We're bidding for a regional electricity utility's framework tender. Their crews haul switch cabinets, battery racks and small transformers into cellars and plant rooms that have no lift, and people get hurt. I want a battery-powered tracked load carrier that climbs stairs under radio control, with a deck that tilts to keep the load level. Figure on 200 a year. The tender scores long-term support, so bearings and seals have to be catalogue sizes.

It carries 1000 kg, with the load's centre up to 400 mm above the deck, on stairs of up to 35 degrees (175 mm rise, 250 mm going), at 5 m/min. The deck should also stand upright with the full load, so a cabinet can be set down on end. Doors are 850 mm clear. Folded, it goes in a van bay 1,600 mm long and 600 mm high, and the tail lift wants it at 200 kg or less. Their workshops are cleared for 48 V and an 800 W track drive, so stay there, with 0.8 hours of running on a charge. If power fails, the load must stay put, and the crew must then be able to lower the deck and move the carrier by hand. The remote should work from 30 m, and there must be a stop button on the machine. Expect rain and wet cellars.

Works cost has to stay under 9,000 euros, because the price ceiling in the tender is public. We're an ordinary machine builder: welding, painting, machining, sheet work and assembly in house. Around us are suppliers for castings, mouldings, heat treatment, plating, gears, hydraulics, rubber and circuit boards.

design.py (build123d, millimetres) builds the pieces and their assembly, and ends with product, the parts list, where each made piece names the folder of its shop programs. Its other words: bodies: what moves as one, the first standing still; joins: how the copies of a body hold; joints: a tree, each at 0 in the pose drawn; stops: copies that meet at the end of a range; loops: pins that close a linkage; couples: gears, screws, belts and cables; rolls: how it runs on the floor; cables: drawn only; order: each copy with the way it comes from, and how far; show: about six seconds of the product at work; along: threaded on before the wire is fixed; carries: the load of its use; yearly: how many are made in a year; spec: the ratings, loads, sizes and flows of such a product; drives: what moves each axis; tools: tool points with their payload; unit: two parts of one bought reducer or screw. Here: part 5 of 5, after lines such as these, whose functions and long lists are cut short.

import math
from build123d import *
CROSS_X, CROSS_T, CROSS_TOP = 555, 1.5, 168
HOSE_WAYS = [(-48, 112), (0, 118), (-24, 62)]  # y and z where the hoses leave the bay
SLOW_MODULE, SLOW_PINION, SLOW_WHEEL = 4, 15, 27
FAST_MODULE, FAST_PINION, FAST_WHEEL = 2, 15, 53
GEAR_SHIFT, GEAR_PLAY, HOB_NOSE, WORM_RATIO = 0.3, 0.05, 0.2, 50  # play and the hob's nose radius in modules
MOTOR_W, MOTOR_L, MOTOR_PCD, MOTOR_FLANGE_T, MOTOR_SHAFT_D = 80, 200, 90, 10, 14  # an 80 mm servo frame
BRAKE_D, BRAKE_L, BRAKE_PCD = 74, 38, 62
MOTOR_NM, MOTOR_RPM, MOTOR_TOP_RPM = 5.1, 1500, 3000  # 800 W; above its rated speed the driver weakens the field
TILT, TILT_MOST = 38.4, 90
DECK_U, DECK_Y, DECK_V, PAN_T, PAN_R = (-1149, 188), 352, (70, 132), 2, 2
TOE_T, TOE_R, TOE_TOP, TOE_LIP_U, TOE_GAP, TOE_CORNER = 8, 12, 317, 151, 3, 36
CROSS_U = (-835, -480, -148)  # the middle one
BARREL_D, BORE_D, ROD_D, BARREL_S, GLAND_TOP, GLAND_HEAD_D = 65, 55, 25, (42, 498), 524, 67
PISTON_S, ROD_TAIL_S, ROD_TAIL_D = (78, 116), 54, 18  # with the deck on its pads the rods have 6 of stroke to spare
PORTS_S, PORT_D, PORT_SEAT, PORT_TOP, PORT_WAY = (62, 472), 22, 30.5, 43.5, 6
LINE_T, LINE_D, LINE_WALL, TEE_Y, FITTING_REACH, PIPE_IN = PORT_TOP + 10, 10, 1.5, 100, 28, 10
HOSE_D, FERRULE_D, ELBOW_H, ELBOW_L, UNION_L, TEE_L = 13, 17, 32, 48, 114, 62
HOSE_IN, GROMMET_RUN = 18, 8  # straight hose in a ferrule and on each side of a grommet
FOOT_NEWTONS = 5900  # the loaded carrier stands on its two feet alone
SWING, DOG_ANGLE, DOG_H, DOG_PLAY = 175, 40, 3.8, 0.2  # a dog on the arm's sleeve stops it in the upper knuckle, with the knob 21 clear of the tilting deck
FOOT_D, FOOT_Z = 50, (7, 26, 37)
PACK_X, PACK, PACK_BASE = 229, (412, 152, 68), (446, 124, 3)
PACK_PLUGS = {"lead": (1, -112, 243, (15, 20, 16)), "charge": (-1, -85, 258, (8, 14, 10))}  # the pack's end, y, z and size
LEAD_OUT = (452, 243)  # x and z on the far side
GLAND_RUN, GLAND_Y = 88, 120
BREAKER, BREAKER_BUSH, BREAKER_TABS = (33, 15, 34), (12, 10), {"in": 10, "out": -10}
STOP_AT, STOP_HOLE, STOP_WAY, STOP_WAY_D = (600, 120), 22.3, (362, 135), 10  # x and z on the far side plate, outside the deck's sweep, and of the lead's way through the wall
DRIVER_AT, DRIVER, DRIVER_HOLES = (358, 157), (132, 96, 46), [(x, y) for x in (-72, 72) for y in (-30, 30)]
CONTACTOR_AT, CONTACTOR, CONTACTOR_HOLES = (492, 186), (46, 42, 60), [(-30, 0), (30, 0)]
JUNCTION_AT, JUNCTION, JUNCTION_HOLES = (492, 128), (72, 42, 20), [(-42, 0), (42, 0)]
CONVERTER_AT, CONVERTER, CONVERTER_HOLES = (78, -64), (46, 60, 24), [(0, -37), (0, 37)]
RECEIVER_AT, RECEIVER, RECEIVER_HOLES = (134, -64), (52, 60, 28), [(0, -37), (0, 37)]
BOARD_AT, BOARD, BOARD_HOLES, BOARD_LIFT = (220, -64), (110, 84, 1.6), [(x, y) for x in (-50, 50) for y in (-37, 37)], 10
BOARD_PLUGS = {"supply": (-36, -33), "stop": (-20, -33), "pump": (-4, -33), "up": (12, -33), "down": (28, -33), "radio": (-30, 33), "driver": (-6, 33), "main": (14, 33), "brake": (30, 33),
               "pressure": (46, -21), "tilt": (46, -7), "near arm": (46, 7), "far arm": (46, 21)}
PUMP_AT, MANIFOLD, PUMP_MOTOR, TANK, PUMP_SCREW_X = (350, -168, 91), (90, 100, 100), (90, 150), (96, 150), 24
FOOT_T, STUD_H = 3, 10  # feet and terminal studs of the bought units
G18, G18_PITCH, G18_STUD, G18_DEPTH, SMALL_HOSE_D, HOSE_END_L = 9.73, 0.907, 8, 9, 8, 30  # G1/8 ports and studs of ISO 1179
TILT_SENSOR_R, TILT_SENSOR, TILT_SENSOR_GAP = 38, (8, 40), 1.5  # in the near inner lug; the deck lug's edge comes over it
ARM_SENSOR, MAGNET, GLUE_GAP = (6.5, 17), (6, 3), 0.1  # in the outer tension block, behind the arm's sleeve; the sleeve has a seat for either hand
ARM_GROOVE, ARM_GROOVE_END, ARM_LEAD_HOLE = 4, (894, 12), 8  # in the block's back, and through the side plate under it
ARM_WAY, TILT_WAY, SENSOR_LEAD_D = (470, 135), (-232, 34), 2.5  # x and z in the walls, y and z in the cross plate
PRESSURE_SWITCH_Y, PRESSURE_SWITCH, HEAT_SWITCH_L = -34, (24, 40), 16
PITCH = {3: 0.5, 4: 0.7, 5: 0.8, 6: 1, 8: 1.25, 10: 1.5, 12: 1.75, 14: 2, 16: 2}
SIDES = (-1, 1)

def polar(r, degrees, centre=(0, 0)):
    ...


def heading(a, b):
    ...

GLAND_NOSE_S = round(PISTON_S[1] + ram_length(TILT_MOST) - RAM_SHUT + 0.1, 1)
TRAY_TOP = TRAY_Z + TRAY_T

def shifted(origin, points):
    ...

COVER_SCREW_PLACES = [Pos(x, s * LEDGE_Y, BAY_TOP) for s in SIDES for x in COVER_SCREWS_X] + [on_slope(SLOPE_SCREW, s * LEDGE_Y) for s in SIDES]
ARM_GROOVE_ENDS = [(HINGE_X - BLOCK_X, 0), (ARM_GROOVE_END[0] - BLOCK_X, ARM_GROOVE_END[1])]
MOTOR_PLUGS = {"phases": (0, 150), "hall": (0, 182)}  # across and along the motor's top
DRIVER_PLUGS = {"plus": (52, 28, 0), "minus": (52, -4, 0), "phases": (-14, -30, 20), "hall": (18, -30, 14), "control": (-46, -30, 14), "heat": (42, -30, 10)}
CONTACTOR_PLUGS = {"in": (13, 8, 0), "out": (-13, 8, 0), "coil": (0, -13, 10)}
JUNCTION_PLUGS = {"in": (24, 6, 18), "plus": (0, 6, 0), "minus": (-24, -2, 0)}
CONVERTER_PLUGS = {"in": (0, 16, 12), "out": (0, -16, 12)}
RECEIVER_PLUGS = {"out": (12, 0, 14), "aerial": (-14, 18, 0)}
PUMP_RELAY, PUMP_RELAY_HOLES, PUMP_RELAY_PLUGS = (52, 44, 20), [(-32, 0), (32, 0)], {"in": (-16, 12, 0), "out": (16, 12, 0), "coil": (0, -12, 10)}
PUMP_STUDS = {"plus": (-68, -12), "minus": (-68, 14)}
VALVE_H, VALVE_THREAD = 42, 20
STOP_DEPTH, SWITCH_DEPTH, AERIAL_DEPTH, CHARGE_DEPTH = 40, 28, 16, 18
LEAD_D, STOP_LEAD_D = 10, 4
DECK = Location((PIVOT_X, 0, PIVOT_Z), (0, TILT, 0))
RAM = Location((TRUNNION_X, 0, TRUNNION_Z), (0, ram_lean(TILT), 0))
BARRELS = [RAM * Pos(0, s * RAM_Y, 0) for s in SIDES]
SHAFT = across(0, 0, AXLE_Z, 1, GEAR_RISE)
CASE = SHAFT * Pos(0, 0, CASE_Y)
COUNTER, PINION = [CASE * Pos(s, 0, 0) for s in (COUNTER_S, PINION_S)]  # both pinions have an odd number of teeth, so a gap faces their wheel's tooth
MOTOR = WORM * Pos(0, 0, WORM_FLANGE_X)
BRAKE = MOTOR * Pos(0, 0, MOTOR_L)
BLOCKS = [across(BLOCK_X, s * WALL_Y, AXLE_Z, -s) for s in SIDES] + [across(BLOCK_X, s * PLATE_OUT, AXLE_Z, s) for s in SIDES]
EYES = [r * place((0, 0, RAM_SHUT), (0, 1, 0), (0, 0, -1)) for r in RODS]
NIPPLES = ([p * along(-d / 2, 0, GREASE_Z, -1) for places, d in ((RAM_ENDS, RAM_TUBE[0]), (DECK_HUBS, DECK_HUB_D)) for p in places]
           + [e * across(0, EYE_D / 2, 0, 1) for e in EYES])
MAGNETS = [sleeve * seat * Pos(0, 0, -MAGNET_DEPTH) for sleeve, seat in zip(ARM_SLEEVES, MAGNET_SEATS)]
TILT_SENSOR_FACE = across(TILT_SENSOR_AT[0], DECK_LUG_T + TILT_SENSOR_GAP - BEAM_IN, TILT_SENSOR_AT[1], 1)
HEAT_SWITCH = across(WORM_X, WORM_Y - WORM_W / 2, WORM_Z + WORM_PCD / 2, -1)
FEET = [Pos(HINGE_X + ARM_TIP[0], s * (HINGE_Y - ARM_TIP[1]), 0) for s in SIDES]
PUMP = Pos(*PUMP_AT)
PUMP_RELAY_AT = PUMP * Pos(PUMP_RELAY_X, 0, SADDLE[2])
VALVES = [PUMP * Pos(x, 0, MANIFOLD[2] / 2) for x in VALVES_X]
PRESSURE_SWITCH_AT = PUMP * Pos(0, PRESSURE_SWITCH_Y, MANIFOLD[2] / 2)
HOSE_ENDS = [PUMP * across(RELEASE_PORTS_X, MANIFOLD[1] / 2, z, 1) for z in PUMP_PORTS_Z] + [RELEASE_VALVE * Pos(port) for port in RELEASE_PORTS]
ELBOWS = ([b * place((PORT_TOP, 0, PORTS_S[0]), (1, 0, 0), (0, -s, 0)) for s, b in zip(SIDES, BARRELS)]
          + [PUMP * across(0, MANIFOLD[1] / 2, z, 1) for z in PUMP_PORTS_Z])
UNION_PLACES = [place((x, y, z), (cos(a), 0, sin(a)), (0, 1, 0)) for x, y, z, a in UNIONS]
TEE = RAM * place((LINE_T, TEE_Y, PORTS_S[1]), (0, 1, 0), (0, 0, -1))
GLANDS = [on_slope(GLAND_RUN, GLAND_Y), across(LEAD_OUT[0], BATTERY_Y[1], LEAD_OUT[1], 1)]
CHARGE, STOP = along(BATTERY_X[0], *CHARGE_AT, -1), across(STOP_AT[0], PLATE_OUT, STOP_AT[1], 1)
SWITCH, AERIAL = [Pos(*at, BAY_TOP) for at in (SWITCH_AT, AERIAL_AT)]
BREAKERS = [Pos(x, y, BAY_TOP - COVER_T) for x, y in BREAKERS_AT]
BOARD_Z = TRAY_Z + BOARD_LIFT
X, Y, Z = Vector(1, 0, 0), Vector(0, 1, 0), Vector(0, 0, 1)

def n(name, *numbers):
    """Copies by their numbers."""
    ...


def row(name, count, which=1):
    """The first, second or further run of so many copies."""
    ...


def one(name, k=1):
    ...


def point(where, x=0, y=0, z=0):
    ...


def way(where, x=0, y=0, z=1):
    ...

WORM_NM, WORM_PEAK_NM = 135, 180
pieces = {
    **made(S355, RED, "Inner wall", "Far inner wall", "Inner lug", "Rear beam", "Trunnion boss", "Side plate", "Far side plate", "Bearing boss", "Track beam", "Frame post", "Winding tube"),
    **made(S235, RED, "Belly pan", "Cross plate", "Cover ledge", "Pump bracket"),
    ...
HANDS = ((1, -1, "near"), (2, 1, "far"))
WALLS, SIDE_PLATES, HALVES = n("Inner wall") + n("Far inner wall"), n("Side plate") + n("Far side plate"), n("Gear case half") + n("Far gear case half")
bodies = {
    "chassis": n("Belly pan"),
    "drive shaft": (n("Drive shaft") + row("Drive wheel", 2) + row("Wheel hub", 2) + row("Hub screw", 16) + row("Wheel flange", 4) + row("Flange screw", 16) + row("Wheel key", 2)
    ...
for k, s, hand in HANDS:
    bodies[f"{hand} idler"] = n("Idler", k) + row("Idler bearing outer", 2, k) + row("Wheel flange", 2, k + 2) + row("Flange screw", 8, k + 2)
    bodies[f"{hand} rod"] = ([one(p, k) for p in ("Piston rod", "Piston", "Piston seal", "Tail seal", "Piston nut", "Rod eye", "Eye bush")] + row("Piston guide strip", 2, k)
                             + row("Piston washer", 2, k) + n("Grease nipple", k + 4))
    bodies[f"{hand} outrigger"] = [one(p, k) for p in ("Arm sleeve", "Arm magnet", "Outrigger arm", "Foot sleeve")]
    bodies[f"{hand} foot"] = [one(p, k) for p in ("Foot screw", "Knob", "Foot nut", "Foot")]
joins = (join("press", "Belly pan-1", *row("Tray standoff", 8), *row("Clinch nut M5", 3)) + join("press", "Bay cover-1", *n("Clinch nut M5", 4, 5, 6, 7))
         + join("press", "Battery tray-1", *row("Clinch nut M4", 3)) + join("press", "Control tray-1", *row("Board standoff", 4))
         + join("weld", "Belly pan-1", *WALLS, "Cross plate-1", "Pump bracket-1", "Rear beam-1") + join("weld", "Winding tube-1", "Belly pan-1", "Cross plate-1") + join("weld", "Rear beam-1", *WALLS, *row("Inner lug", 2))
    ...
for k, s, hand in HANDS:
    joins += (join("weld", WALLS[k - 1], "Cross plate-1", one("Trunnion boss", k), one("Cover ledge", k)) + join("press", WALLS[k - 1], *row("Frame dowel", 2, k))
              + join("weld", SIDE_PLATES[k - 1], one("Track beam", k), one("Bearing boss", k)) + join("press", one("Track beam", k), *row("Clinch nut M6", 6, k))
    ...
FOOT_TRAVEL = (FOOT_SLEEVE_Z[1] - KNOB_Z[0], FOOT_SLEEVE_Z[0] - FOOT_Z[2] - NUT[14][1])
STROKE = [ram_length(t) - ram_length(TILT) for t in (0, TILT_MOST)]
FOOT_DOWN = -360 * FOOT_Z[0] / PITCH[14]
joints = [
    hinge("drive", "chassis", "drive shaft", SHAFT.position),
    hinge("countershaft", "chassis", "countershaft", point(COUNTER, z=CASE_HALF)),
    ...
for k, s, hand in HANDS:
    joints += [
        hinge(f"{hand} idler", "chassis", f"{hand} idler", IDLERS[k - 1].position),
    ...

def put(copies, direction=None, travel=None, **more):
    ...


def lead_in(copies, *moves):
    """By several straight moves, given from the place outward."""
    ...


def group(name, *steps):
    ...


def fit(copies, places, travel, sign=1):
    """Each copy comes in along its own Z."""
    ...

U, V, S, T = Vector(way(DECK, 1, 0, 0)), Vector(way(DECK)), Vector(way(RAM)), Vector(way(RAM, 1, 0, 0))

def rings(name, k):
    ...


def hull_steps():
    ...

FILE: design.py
def gear_steps():
    key_way = lambda shaft: way(shaft, 1, 0, 0)
    return [
        group("pinion", put(n("Pinion shaft")), put(rings("Pinion", 1), -Y, 140)),
        group("countershaft", put(n("Countershaft")), put(n("Counter key"), key_way(COUNTER), 15), put(n("Counter gear"), -Y, 60), put(n("Counter circlip"), -Y, 25),
              put(rings("Counter", 1), -Y, 20)),
        group("output", put(n("Output gear")), put(n("Bearing shim", 3), -Y, 30), put(rings("Output", 1), -Y, 25)),
        group("gears", put(["@countershaft"]), put(["@output"], way(CASE, -1, 0, 0), 30), put(["@pinion"], way(CASE, 1, 0, 0), 30)),
        group("motor", put(n("Motor stator") + n("Motor rotor")), put(n("Brake body") + n("Brake disc"), X, 55), put(row("Brake screw", 3), X, 50)),
        group("reducer", put(n("Worm case") + n("Worm wheel") + n("Worm")), put(["@motor"], X, 40), put(row("Motor screw", 4), X, 25), put(n("Heat switch"), -Y, 15)),
        group("gear train", put(n("Gear case half")), put(row("Case dowel", 2), Y, 15), put(["@gears"], Y, 185), put(n("Bearing shim", 4), Y, 30),
              *[put(rings(shaft, 2), Y, 25) for shaft in ("Output", "Counter", "Pinion")],
              put(n("Far gear case half"), Y, 70), put(n("Output seal"), -Y, 10), put(n("Output seal", 2), Y, 10),
              put(row("Case screw", 2), Y, 145), put(row("Case nut", 2), -Y, 20), put(n("Idler spacer", 5), -Y, 125), put(n("Pinion key"), key_way(PINION), 15),
              put(["@reducer"], -Y, 120), put(n("Pinion circlip"), -Y, 10), put(n("Case screw", 3, 4, 5, 6), Y, 145)),
        lead_in(["@gear train"], -12 * Y, 200 * Z), lead_in(n("Torque spacer"), 60 * X, -30 * Y, 150 * Z), put(n("Torque screw"), Y, 60),
        group("shaft", put(n("Drive shaft")), put(n("Gear key"), key_way(SHAFT), 15)), put(["@shaft"], -Y, 640), put(n("Wheel spacer", 3), Y, 155),
    ]


def track_steps(k, s):
    out = s * Y
    inner, outer = (2, 1) if s < 0 else (1, 2)
    flange = lambda wheel, f: [put(n("Wheel flange", 4 * wheel + 2 * k - 2 + f), SIDES[f - 1] * out, 10), put(row("Flange screw", 4, 4 * wheel + 2 * k - 2 + f), SIDES[f - 1] * out, 12)]
    return [
        put(n("Bearing shim", k), out, 135), put(rings("Shaft", k), out, 135), put(n("Wheel key", k), way(SHAFT, 1, 0, 0), 15),
        group(f"wheel {k}", put(n("Drive wheel", k)), put(n("Wheel hub", k), out, 75), put(row("Hub screw", 8, k), out, 40), *flange(0, 1)), put([f"@wheel {k}"], out, 120),
        put(n("Tension block", k), X, 240), put(row("Block screw", 2, k), out, 20),
        group(f"idler {k}", put(n("Idler", k)), put(rings("Idler", 2 * k - 2 + inner), -out, 20), put(n("Idler axle", k), out, 115), put(rings("Idler", 2 * k - 2 + outer), out, 45),
              put(n("Idler spacer", 2 * k - 2 + inner), -out, 30), put(n("Idler spacer", 2 * k - 2 + outer), out, 30), *flange(1, 1)), put([f"@idler {k}"], out, 30),
        put(n("Track", k), out, 80), *flange(0, 2), *flange(1, 2), put(n("Wheel spacer", k), out, 45),
        group(f"beam {k}", put(n("Track beam", k)), put(row("Clinch nut M6", 6, k), out, 10), put(row("Frame post", 2, k), out, 75)),
        group(f"knuckles {k}", put(n("Outer tension block", k)), put(n("Knuckle plate", 2 * k - 1), -Z, 10), put(n("Knuckle plate", 2 * k), Z, 10),
              put(n("Knuckle sleeve", k) + n("Stop knuckle", k), out, 20), put(row("Knuckle dowel", 2, k), -out, 15), put(n("Arm sensor", k), -out, 20)),
        group(f"track frame {k}", put([SIDE_PLATES[k - 1]]), put(n("Bearing boss", k), out, 10), put([f"@beam {k}"], -out, 30),
              put(n("Lower guide", k), -Z, 20), put(row("Guide screw", 6, k), -Z, 15), put(n("Slide guide", k), Z, 20), put(row("Guide screw", 6, k + 2), Z, 15),
              put(row("Track shoe", 2, k), -Z, 20), put(row("Shoe screw", 4, k), -Z, 15),
              put([f"@knuckles {k}"], out, 10), put(row("Block screw", 2, k + 2), -out, 20), put(row("Knuckle washer", 8, k), out, 10), put(row("Knuckle screw", 8, k), out, 15),
              *[put(n("Stop button"), out, 45), put(n("Stop button nut"), -out, 75)] * (s > 0)),
        put([f"@track frame {k}"], out, 110), put(rings("Shaft", k + 2), out, 25), put(n("Shaft circlip", k), out, 10), lead_in(row("Beam screw", 6, k), -45 * out, 200 * Z),
        lead_in(row("Post screw", 2, k), -60 * out, 30 * X, 200 * Z), put(n("Tension washer", k, k + 2), X, 5), put(n("Tension screw", k, k + 2), X, 50),
    ]


def cylinder_steps():
    steps, weldment, fitting = [], [put(n("Cylinder beam"))], []
    for k, s, _ in HANDS:
        steps += [
            group(f"barrel {k}", put(n("Barrel", k)), put(n("Barrel cap", k), -S, 15), put(row("Port boss", 2, k), T, 10)),
            group(f"gland {k}", put(n("Cylinder gland", k)), put(n("Rod guide strip", k), in_place="wound"), put(n("Rod seal", k), S, 20), put(n("Wiper", k), S, 10), put(n("Gland seal", k), -S, 50)),
            group(f"piston {k}", put(n("Piston", k)), put(n("Piston seal", k), -S, 25), put(row("Piston guide strip", 2, k), in_place="wound")),
            group(f"rod {k}", put(n("Piston rod", k)), put(n("Rod eye", k), S, 10), put(n("Eye bush", k), s * Y, 35), put(n("Grease nipple", k + 4), -T, 10),
                  put([f"@gland {k}"], -S, 360), put(n("Piston washer", 2 * k), -S, 65), put(n("Tail seal", k), -S, 45), put([f"@piston {k}"], -S, 65),
                  put(n("Piston washer", 2 * k - 1), -S, 30), put(n("Piston nut", k), -S, 25))]
        weldment += [put(n("Cylinder beam end", k), s * Y, 10), put([f"@barrel {k}"], S, 20)]
        fitting += [put(n("Pivot bush", k + 2), s * Y, 35), put(n("Grease nipple", k), -T, 10), put([f"@rod {k}"], S, 350), put(n("Cylinder elbow", k), T, 15)]
    return steps + [
        group("rod line", put(n("Tee")), put(n("Long pipe"), -Y, 15), put(n("Short pipe"), Y, 15),
              *[put(n(part, k), s * Y, 15) for part in ("Burst valve", "Banjo") for k, s, _ in HANDS]),
        group("cylinders", *weldment, *fitting, put(["@rod line"], T, 15)), put(["@cylinders"], S, 120),
        put(n("Trunnion shaft"), -Y, 505), lead_in(row("Trunnion set screw", 2), -140 * X, 80 * Z)]


def electric_steps():
    return [
        group("control tray", put(n("Control tray")), put(row("Board standoff", 4), -Z, 12), put(n("Converter") + n("Radio receiver"), Z, 10), put(n("Unit screw", 9, 10, 11, 12), Z, 12),
              put(n("Control board"), Z, 10), put(row("Board screw", 4), Z, 10)), lead_in(["@control tray"], 5 * Z, -20 * Y, 180 * Z),
        group("power pack", put(n("Pump manifold")), put(row("Solenoid valve", 2), Z, 20), put(n("Pump motor"), -X, 20), put(row("Power pack screw", 4), -X, 170),
              put(n("Oil tank"), X, 20), put(row("Power pack screw", 4, 2), X, 170), put(n("Pump contactor"), Z, 20), put(n("Unit screw", 13, 14), Z, 35), put(row("Hose elbow", 3), Y, 15),
              put(row("Hose end", 3), Y, 15), put(n("Pressure switch"), Z, 20)),
        put(["@power pack"], Z, 180), put(row("Pump screw", 2), -Z, 35), put(row("Belly plug", 2), -Z, 10),
        group("power tray", put(n("Power tray")), put(n("Motor driver") + n("Main contactor") + n("Terminal block"), Z, 10), put(row("Unit screw", 8), Z, 12)), put(["@power tray"], Z, 180),
        put(row("Tray screw", 8), Z, 180),
        lead_in(n("Release valve"), -40 * Y, 100 * Z), lead_in(row("Release valve screw", 2), -40 * Y, 100 * Z), lead_in(row("Hose end", 3, 2), -15 * Y, 100 * Z),
        put(n("Near pump hose") + n("Far pump hose"), in_place="threaded"), *[lead_in([c], 20 * Vector(way(p)), 60 * Z) for c, p in zip(row("Hose union", 2), UNION_PLACES)],
        group("cover", put(n("Bay cover")), put(n("Clinch nut M5", 4, 5, 6, 7), -Z, 10), put(n("Power switch") + n("Aerial"), Z, 45), put(n("Panel nut", 4, 5), -Z, 45),
              put(n("Main breaker") + n("Control breaker"), -Z, 20), put(row("Breaker nut", 2), Z, 20),
              *fit(n("Cable gland"), GLANDS, 12), *fit(n("Panel nut"), GLANDS, 12, -1)),
        put(["@cover"], Z, 170), *fit(row("Cover screw", 8), COVER_SCREW_PLACES, 10), put(row("Nose screw", 3), -X, 10),
        group("battery tray", put(n("Battery tray")), put(row("Clinch nut M4", 3), -Y, 10)), put(["@battery tray"], Z, 20),
        put(n("Cell pack"), Z, 30), put(row("Battery screw", 4), Z, 12),
        group("battery case", put(n("Battery case")), put(n("Cable gland", 2), Y, 20), put(n("Panel nut", 2), -Y, 20), put(n("Charge socket"), -X, 20), put(n("Panel nut", 3), X, 20)),
        put(["@battery case"], Z, 80), put(row("Battery case screw", 3), Y, 10)]


def deck_steps():
    frame, rest, lashings = [put(n("Cross tube")), put(row("Clevis plate", 4), U, 20)], [], []
    for k, s, _ in HANDS:
        lashings += [group(f"lug {k}", put(n("Deck lug", k)), put(n("Deck hub", k), -s * Y, 30), put(n("Lug gusset", k), s * Y, 10))]
        frame += [put(n("Deck beam", k), s * Y, 20)] + [put(n("Cross tube", 2, 3), V, 70)] * (k == 1)
        rest += [put(n("Pivot bush", k), -s * Y, 35), put(n("Pivot sleeve", k), -s * Y, 35), put(n("Grease nipple", k + 2), way(NIPPLES[k + 1]), 10),
                 put(n("Rest pad", k), -V, 10), put(n("Rail cap", 2 * k - 1), -U, 15), put(n("Rail cap", 2 * k), U, 15), put(row("Rail cap screw", 2, k), -s * Y, 10),
                 put(n("Thrust washer", k), s * Y, 10)]
        for j in (2 * k - 1, 2 * k):
            lashings += [group(f"lashing {j}", put(n("Lashing plate", j)), put(n("Lashing loop", j), s * Y, 50))]
            rest += [put([f"@lashing {j}"], s * Y, 50), *[lead_in(row(part, 2, j), -20 * s * Y, -90 * V) for part in ("Loop washer", "Loop nut")]]
    frame += [put(n("End tube"), -U, 20), put(row("Toe sleeve", 5), -U, 45), put(n("End tube", 2), U, 20), put(row("Toe sleeve", 5, 2), U, 45), put(row("Stub tube", 4), V, 70),
              put(row("Side rail", 2), -V, 20), put(row("Loop sleeve", 4), -Y, 35), put(row("Loop sleeve", 4, 2), Y, 35), put(row("Rail gusset", 8), -V, 20),
              put(["@lug 1"], -V, 60), put(["@lug 2"], -V, 60), put(n("Guard plate"), -V, 50), put(n("Deck pan"), V, 70)]
    steps = lashings + [group("deck", *frame, *rest, put(n("Toe plate"), U, 45), put(row("Toe screw", 5), U, 70), put(row("Toe washer", 5), -U, 20), put(row("Toe nut", 5), -U, 20)),
                        put(["@deck"], V, 120)]
    for k, s, _ in HANDS:
        steps += [put(n("Pivot shim", k), X, 50), put(n("Pivot bolt", k), s * Y, 75), put(n("Pivot nut", k), -s * Y, 30), put(n("Rod pin", k), -s * Y, 60),
                  put(n("Keeper screw", k), -s * Y, 55), lead_in(n("Rod pin circlip", k), 6 * s * Y, -50 * V)]
    return steps + [put(n("Sensor nut"), X, 30), put(n("Tilt sensor"), Y, 45), put(n("Sensor nut", 2), Y, 20)]


def outrigger_steps(k, s):
    out = s * Y
    return [
        group(f"foot {k}", put(n("Foot screw", k)), put(n("Foot nut", k), -Z, 30), put(n("Foot", k), -Z, 20)),
        group(f"arm {k}", put(n("Outrigger arm", k)), put(n("Arm sleeve", k), X, 20), put(n("Foot sleeve", k), -X, 20), put([f"@foot {k}"], -Z, 120), put(n("Knob", k), Z, 25),
              *fit(n("Arm magnet", k), MAGNETS[k - 1:], 10)),
        lead_in([f"@arm {k}"], 30 * X, 40 * out), put(n("Disc spring", k), out, 40), put(n("Hinge pin", k), Z, 165), put(n("Hinge circlip", k), -Z, 8)]


order = hull_steps()
for k, s, _ in HANDS:
    order += [lead_in(n("Bearing housing", k), -5.5 * s * Y, 200 * Z), lead_in(row("Housing screw", 4, k), -26 * s * Y, 200 * Z)]
order += gear_steps() + cylinder_steps() + track_steps(1, -1) + track_steps(2, 1) + electric_steps() + outrigger_steps(1, -1) + outrigger_steps(2, 1) + deck_steps()


def run(corners, radius, body="chassis"):
    """Stations of a cable along straight runs with rounded corners."""
    corners = [Vector(c) for c in corners]
    ways = [(b - a).normalized() for a, b in zip(corners, corners[1:])]
    stations = [(corners[0], ways[0])]
    for corner, a, b in zip(corners[1:], ways, ways[1:]):
        back = radius * math.tan(math.radians(a.get_angle(b) / 2))
        stations += [(corner - a * back, a), (corner + b * back, b)]
    return [[body, list(at), list(to)] for at, to in stations + [(corners[-1], ways[-1])]]


def wire(d, colour, *corners):
    return {"d": d, "finish": f"{colour} plastic", "through": run(corners, 3.2 * d)}


def arch(d, colour, a, b, z, *between):
    """Up from one terminal, across at this height, and down to the other."""
    return wire(d, colour, a, (a.X, a.Y, z), *[(x, y, z) for x, y in between], (b.X, b.Y, z), b)


def station(body, at, direction):
    return [body, list(at), list(Vector(direction).normalized())]


def mouth(body, where, at, direction):
    return station(body, point(where, *at), way(where, *direction))


def terminals(where, size, plugs):
    return {name: Vector(point(where, x, y, size[2] + STUD_H)) for name, (x, y, _) in plugs.items()}


driver, contactor, junction, converter, receiver = [terminals(Pos(*at, TRAY_TOP), size, plugs) for at, size, plugs in (
    (DRIVER_AT, DRIVER, DRIVER_PLUGS), (CONTACTOR_AT, CONTACTOR, CONTACTOR_PLUGS), (JUNCTION_AT, JUNCTION, JUNCTION_PLUGS), (CONVERTER_AT, CONVERTER, CONVERTER_PLUGS),
    (RECEIVER_AT, RECEIVER, RECEIVER_PLUGS))]
relay = terminals(PUMP_RELAY_AT, PUMP_RELAY, PUMP_RELAY_PLUGS)
board = {name: Vector(BOARD_AT[0] + x, BOARD_AT[1] + y, BOARD_Z + BOARD[2]) for name, (x, y) in BOARD_PLUGS.items()}
motor = {name: Vector(point(MOTOR, x, MOTOR_W / 2 + STUD_H, z)) for name, (x, z) in MOTOR_PLUGS.items()}
pump = {name: Vector(point(PUMP, x, y, PUMP_MOTOR[0] / 2 + STUD_H)) for name, (x, y) in PUMP_STUDS.items()}
valves = [Vector(point(v, 0, 17 + STUD_H, VALVE_H / 2)) for v in VALVES]
pack = {name: Vector(PACK_X + end * (PACK[0] / 2 + size[0]), y, z) for name, (end, y, z, size) in PACK_PLUGS.items()}
brake, stop, switch, aerial, charge = [Vector(point(where, *at)) for where, at in (
    (BRAKE, (0, BRAKE_D / 2 + STUD_H, BRAKE_L - 12)), (STOP, (0, 0, -STOP_DEPTH)), (SWITCH, (0, 0, -SWITCH_DEPTH)), (AERIAL, (0, 0, -AERIAL_DEPTH)), (CHARGE, (0, 0, -CHARGE_DEPTH)))]
main_breaker, control_breaker = [{name: Vector(point(b, x, 0, -BREAKER[2] - STUD_H)) for name, x in BREAKER_TABS.items()} for b in BREAKERS]
heat, tilt, pressure = [Vector(point(where, *at)) for where, at in (
    (HEAT_SWITCH, (0, 0, HEAT_SWITCH_L)), (TILT_SENSOR_FACE, (0, 0, TILT_SENSOR[1])), (PRESSURE_SWITCH_AT, (-PRESSURE_SWITCH[0] / 2 - STUD_H, 0, PRESSURE_SWITCH[1] - STUD_H)))]
LUG = -2 * Z  # a second lead on a stud leaves sideways from its ring lug


def hose(*stations):
    return {"d": HOSE_D, "finish": "black rubber", "through": list(stations)}


def release_hose(k, *between):
    """From a gauge port of the manifold to the release valve."""
    start, end = [Vector(point(HOSE_ENDS[j], z=HOSE_END_L)) for j in (k, k + 3)]
    return {"d": SMALL_HOSE_D, "finish": "black rubber", "through": run([start, start + 26 * Y, *between, end - 110 * Y, end], 3.2 * SMALL_HOSE_D)}

def arm_lead(k, s, *in_bay):
    """From the sensor along the block's groove, through the track frame and the wall."""
    start, bend = [point(BLOCKS[k + 1], *at, ARM_GROOVE / 2) for at in (polar(ARM_SENSOR[0] / 2, heading(*ARM_GROOVE_ENDS), ARM_GROOVE_ENDS[0]), shifted(ARM_GROOVE_ENDS[1], [(-2, 0)])[0])]
    x, z = ARM_WAY
    return wire(SENSOR_LEAD_D, "grey", start, bend, (bend[0], s * 305, bend[2]), (850, s * 290, 156), (x + 40, s * 280, 156), (x, s * 280, z), (x, s * 226, z), *in_bay)


def union_end(k):
    return mouth("chassis", UNION_PLACES[k], (0, 0, UNION_L / 2), (0, 0, -1))


def barrel_foot(k):
    return mouth("barrels", ELBOWS[k], (ELBOW_L, 0, ELBOW_H), (1, 0, 0))


# Rails
#   48 V 42.5 A, 57.5 A for seconds: cell pack with its own protection, 2 x 6 mm2 lead, terminal block, 50 A breaker, main contactor; it feeds the motor driver (15 A with the
#     full load on the stair, 35 A peak) and, by the pump contactor, the pump motor (21 A); the lead has a loop in the case and one in the bay, so that both lids lift with it plugged in
#   48 V 1.5 A: 5 A breaker, power switch, converter; both breakers are reset from outside, and the leads to the cover have slack to lift it
#   24 V 3 A: converter, the control board's self-resetting 3 A fuse; it feeds the receiver, and through its stop relay and the stop button every coil below (1.9 A at most)
#   54.6 V 3 A: charge socket, the pack's protection board
# Loads and inputs
#   drive motor: 3 x 4 mm2 for the phases, and the Hall sensors with the thermistor, from the motor driver, which takes forward and back from the board's plug "driver"
#   heat switch on the worm gearbox: two cores to the driver's overheat input; while it is open the carrier stands on its brake
#   brake: plug "brake", released by the driver's brake output alone, once the motor has torque; it falls on after the ramp down, and on any fault of the driver
#   main contactor: plug "main", on while the stop loop is closed
#   pump contactor: plug "pump", on with up or down; the two valves: plugs "up" and "down"
#   tipping guard: the radio's up reaches pump and valve only through the tilt sensor (plug "tilt"), or through both arm sensors and the pressure switch in series
#     (plugs "near arm", "far arm" and "pressure"); a broken lead stops the move
#   stop button: plug "stop"; it drops both contactors, applies the brake and shuts the valves
#   radio receiver: plug "radio", four hold-to-run outputs, and a relay in the stop loop that the handset's stop button or a lost signal opens; its aerial stands on the cover
cables = [
    hose(barrel_foot(0), station("chassis", (811, -35, 206), (-0.85, 0.19, -0.49)), union_end(0)),
    hose(barrel_foot(1), station("chassis", (825, 12, 217), (-0.77, -0.45, -0.45)), union_end(1)),
    hose(mouth("barrels", TEE, (TEE_L, 0, 0), (1, 0, 0)), mouth("barrels", RAM, (LINE_T, 60, 180), (0, -0.4, -1)), station("chassis", (884, 0, 212), (0.35, -0.3, -1)),
         station("chassis", (890, -18, 125), (-0.3, -0.12, -1)), *[station("chassis", (x, *HOSE_WAYS[2]), -X) for x in (800, CROSS_X - GROMMET_RUN)],
         mouth("chassis", ELBOWS[4], (ELBOW_L, 0, ELBOW_H), (-1, 0, 0))),
    release_hose(0), release_hose(1, (309, -20, 130)), release_hose(2, (295, -24, 130)),
    {"d": LEAD_D, "finish": "black rubber", "through": (
        run([pack["lead"], (566, pack["lead"].Y, LEAD_OUT[1]), (566, -47, LEAD_OUT[1]), (LEAD_OUT[0], -47, LEAD_OUT[1]), point(GLANDS[1], z=27)], 3.2 * LEAD_D)
        + [station("chassis", (460, 70, 258), (0.35, 0.8, 0.45)), station("chassis", (490, 106, 265), (0.85, 0.5, -0.15)), station("chassis", (534, GLAND_Y, 240), (0.7, 0, -0.7))]
        + run([point(GLANDS[0], z=27), point(GLANDS[0], z=-42), (526, 204, 156), (436, 204, 156), (436, 64, 156), (516, 64, 130), junction["in"] + 46 * Z, junction["in"]], 3.2 * LEAD_D))},
    wire(4, "black", charge, (1, charge.Y, charge.Z), (1, -20, charge.Z), (1, -20, pack["charge"].Z), (1, pack["charge"].Y, pack["charge"].Z), pack["charge"]),
    wire(6, "red", junction["plus"], junction["plus"] + 24 * Z, (532, 96, 89), (532, 76, 38), (532, -15, 38), (64, -15, 38), (64, -15, 84), main_breaker["in"] - 36 * Z, main_breaker["in"]),
    wire(6, "red", main_breaker["out"], main_breaker["out"] - 36 * Z, (44, -15, 84), (44, -15, 30), (543, -15, 30), (543, 80, 30), (543, 170, 130), contactor["in"] + 25 * Z, contactor["in"]),
    wire(2.5, "red", main_breaker["in"] - LUG, control_breaker["in"] - LUG),
    arch(6, "red", contactor["out"], driver["plus"], 126),
    arch(6, "black", junction["minus"], driver["minus"], 112),
    wire(6, "red", contactor["out"] + LUG, (455, 168, 101), (455, 150, 132), (455, -10, 134), (430, -60, 162), (relay["in"].X, -70, relay["in"].Z - 2), relay["in"] + LUG),
    wire(6, "red", relay["out"] + LUG, (268, -170, relay["out"].Z - 2), pump["plus"]),
    wire(6, "black", junction["minus"] + LUG, (445, 105, 63), (442, 95, 122), (442, 10, 122), (430, -40, 144), (pump["minus"].X, -52, 144), pump["minus"] + LUG),
    arch(LEAD_D, "black", driver["phases"], motor["phases"], 156),
    arch(4, "grey", driver["hall"], motor["hall"], 132),
    wire(2.5, "red", control_breaker["out"], control_breaker["out"] - 14 * Z, switch - 31 * Z - 3 * X, switch - 3 * X),
    wire(2.5, "red", switch + 3 * X, switch - 16 * Z + 3 * X, (64, 76, 150), (70, 70, 70), (70, 10, 70), (76, -20, 112), converter["in"] + 40 * Z + 3 * X, converter["in"] + 3 * X),
    wire(2.5, "black", driver["minus"] + LUG, (434, 132, 87), (434, 100, 48), (504, 88, 44), (504, -16, 46), (100, -16, 46), (90, -24, 84), converter["in"] + 17 * Z - 3 * X, converter["in"] - 3 * X),
    arch(4, "grey", converter["out"], board["supply"], 88),
    arch(5, "grey", receiver["out"], board["radio"], 92),
    wire(3, "black", receiver["aerial"], receiver["aerial"] + 91 * Z, (250, -48, 162), aerial - 18 * Z, aerial),
    wire(STOP_LEAD_D, "yellow", board["stop"], board["stop"] + 70 * Z, (250, -50, 112), (280, 60, 150), (STOP_WAY[0], 180, 150), (STOP_WAY[0], 210, STOP_WAY[1]), (STOP_WAY[0], 276, STOP_WAY[1]),
         (430, 290, 60), (540, 274, 60), (stop.X, 272, stop.Z), stop),
    arch(4, "grey", board["pump"], relay["coil"], 184),
    wire(4, "grey", board["up"], (board["up"].X, board["up"].Y, 176), (valves[0].X, -100, 176), valves[0] + 16 * Y, valves[0]),
    wire(4, "grey", board["down"], (board["down"].X, board["down"].Y, 154), (valves[1].X, -88, 154), valves[1] + 20 * Y, valves[1]),
    arch(5, "grey", board["driver"], driver["control"], 114),
    arch(4, "grey", board["main"], contactor["coil"], 174),
    arch(4, "grey", board["brake"], brake, 140, (440, -4)),
    wire(4, "grey", heat, heat - 14 * Y, (240, heat.Y - 14, 188), (280, 60, 188), (driver["heat"].X, driver["heat"].Y, 188), driver["heat"]),
    wire(SENSOR_LEAD_D, "grey", pressure, pressure - 16 * X, (296, -185, 188), (board["pressure"].X, board["pressure"].Y, 188), board["pressure"]),
    wire(SENSOR_LEAD_D, "grey", tilt, tilt + 12 * Y, (975, tilt.Y + 12, tilt.Z), (950, -200, TILT_WAY[1]), (920, *TILT_WAY), (296, *TILT_WAY), (296, -112, 28), (296, board["tilt"].Y, 66),
         board["tilt"] + 24 * Z, board["tilt"]),
    arm_lead(1, -1, (440, -226, 28), (301, -226, 28), (301, -108, 28), (301, board["near arm"].Y, 72), board["near arm"] + 30 * Z, board["near arm"]),
    arm_lead(2, 1, (440, 226, 176), (262, 226, 176), (262, 20, 150), board["far arm"] + 108 * Z, board["far arm"]),
]

SPUR_RATIO, SPUR_EFFICIENCY = FAST_WHEEL / FAST_PINION * SLOW_WHEEL / SLOW_PINION, 0.96
GEARING = WORM_RATIO * SPUR_RATIO
# The worm gearbox sets the rating: with its efficiency of 0.66 the motor's 5.1 N m would give 168. The full load on a stair of 35 degrees asks 760 N m at the wheels,
# 125 of the gearbox, and climbs at 2.5 m/min; up to 550 N m the carrier makes 5 m/min. From rest (0.36) the driver's 35 A give 980 N m; its limit falls to 21 A as the
# worm gets going, which holds the gearbox to 180 N m and one track alone to 13 kN
PUMP_BAR, RELIEF_BAR, TEST_BAR, PUMP_LITRES = 120, 140, 200, 2  # the full load on the flat deck asks 87 bar
PISTON_AREA = math.pi * BORE_D ** 2 / 4

product = {
    "name": "Tracked stair-climbing load carrier, 1000 kg",
    "yearly": 200,
    "pieces": pieces, "bodies": bodies, "joins": joins, "joints": joints, "order": order, "cables": cables,
    "stops": [{"joint": "tilt", "at": -TILT, "between": ["Rest pad-1", "Inner wall-1"]},
              *[{"joint": f"{hand} stroke", "at": STROKE[1], "between": [one("Piston", k), one("Cylinder gland", k)]} for k, s, hand in HANDS],
              *[{"joint": f"{hand} outrigger", "at": SWING, "between": [one("Arm sleeve", k), one("Stop knuckle", k)]} for k, s, hand in HANDS],
              *[{"joint": f"{hand} foot", "at": 360 * t / PITCH[14], "between": [one(part, k), one("Foot sleeve", k)]} for k, s, hand in HANDS for t, part in zip(FOOT_TRAVEL, ("Knob", "Foot nut"))]],
    "rolls": {"along": [1, 0, 0], "wheels": [["drive", "Drive wheel-1"]], "driven_by": "drive"},
    "loops": [{"between": [f"{hand} rod", "deck"], "at": list(EYES[k - 1].position), "axis": list(Y)} for k, s, hand in HANDS],
    "couples": [
        {"follows": "countershaft", "drive": "drive", "ratio": -SLOW_WHEEL / SLOW_PINION, "between": ["Countershaft-1", "Output gear-1"]},
        {"follows": "pinion shaft", "drive": "countershaft", "ratio": -FAST_WHEEL / FAST_PINION, "between": ["Pinion shaft-1", "Counter gear-1"]},
        {"follows": "rotor", "drive": "pinion shaft", "ratio": WORM_RATIO, "between": ["Worm-1", "Worm wheel-1"], "unit": True},
        *[{"follows": f"{hand} idler", "drive": "drive", "between": [one("Idler", k), one("Drive wheel", k)], "belt": one("Track", k)} for k, s, hand in HANDS]],
    "drives": [
        {"joint": "drive", "by": ["Motor stator-1", "Motor rotor-1"], "rated": round(WORM_NM * SPUR_RATIO * SPUR_EFFICIENCY), "peak": round(WORM_PEAK_NM * SPUR_RATIO * SPUR_EFFICIENCY),
         "speed": round(6 * MOTOR_TOP_RPM / GEARING), "brake": True},
        # The cylinders' forces are those of pushing; each pulls 19 kN, where the upright deck asks 13
        *[{"joint": f"{hand} stroke", "by": [one("Barrel", k), one("Piston", k)], "rated": round(PUMP_BAR * PISTON_AREA / 10, -2), "peak": round(RELIEF_BAR * PISTON_AREA / 10, -2),
           "speed": round(PUMP_LITRES * 1e6 / 60 / 2 / PISTON_AREA, 1), "brake": True} for k, s, hand in HANDS]],
    "tools": [{"on": "Deck pan-1", "at": point(DECK, CROSS_U[1], 0, DECK_V[1]), "payload_kg": 1000}],
    "carries": [{"on": ["Deck pan-1"], "newtons": 9810}],
    "show": [{"move": {"near stroke": STROKE[0]}, "seconds": 1.2}, {"move": {"drive": 360}, "seconds": 1.8, "steady": True},
             {"move": {"near outrigger": SWING, "far outrigger": SWING}, "seconds": 0.8}, {"move": {"near foot": FOOT_DOWN, "far foot": FOOT_DOWN}, "seconds": 0.5},
             {"move": {"near stroke": STROKE[1]}, "seconds": 1.7}, {"move": {"near stroke": 0}, "seconds": 1}],
    "spec": {"size": [None, 758, None], "grams": 200000, "volts": 48, "watts": 800, "run_hours": 0.8,
             "loads": [{"in": "Barrel-1", "bar": TEST_BAR}, {"on": "Foot-1", "newtons": FOOT_NEWTONS, "way": list(Z), "at": point(FEET[0], z=FOOT_Z[0])},
                       {"on": "Toe plate-1", "newtons": 9810, "way": list(U), "at": point(DECK, DECK_U[1], 0, (DECK_V[1] + TOE_TOP) / 2)}],
             "flows": [{"of": "oil", "bar": RELIEF_BAR, "in": point(b, PORT_TOP, 0, PORTS_S[0]), "out": point(b, 0, 0, PISTON_S[1]), "bore": 5} for b in BARRELS]
             + [{"of": "oil", "bar": RELIEF_BAR, "in": point(TEE, TEE_L - 2), "out": point(b, (BORE_D + ROD_D) / 4, 0, GLAND_NOSE_S - 10), "bore": 4} for b in BARRELS]},
}
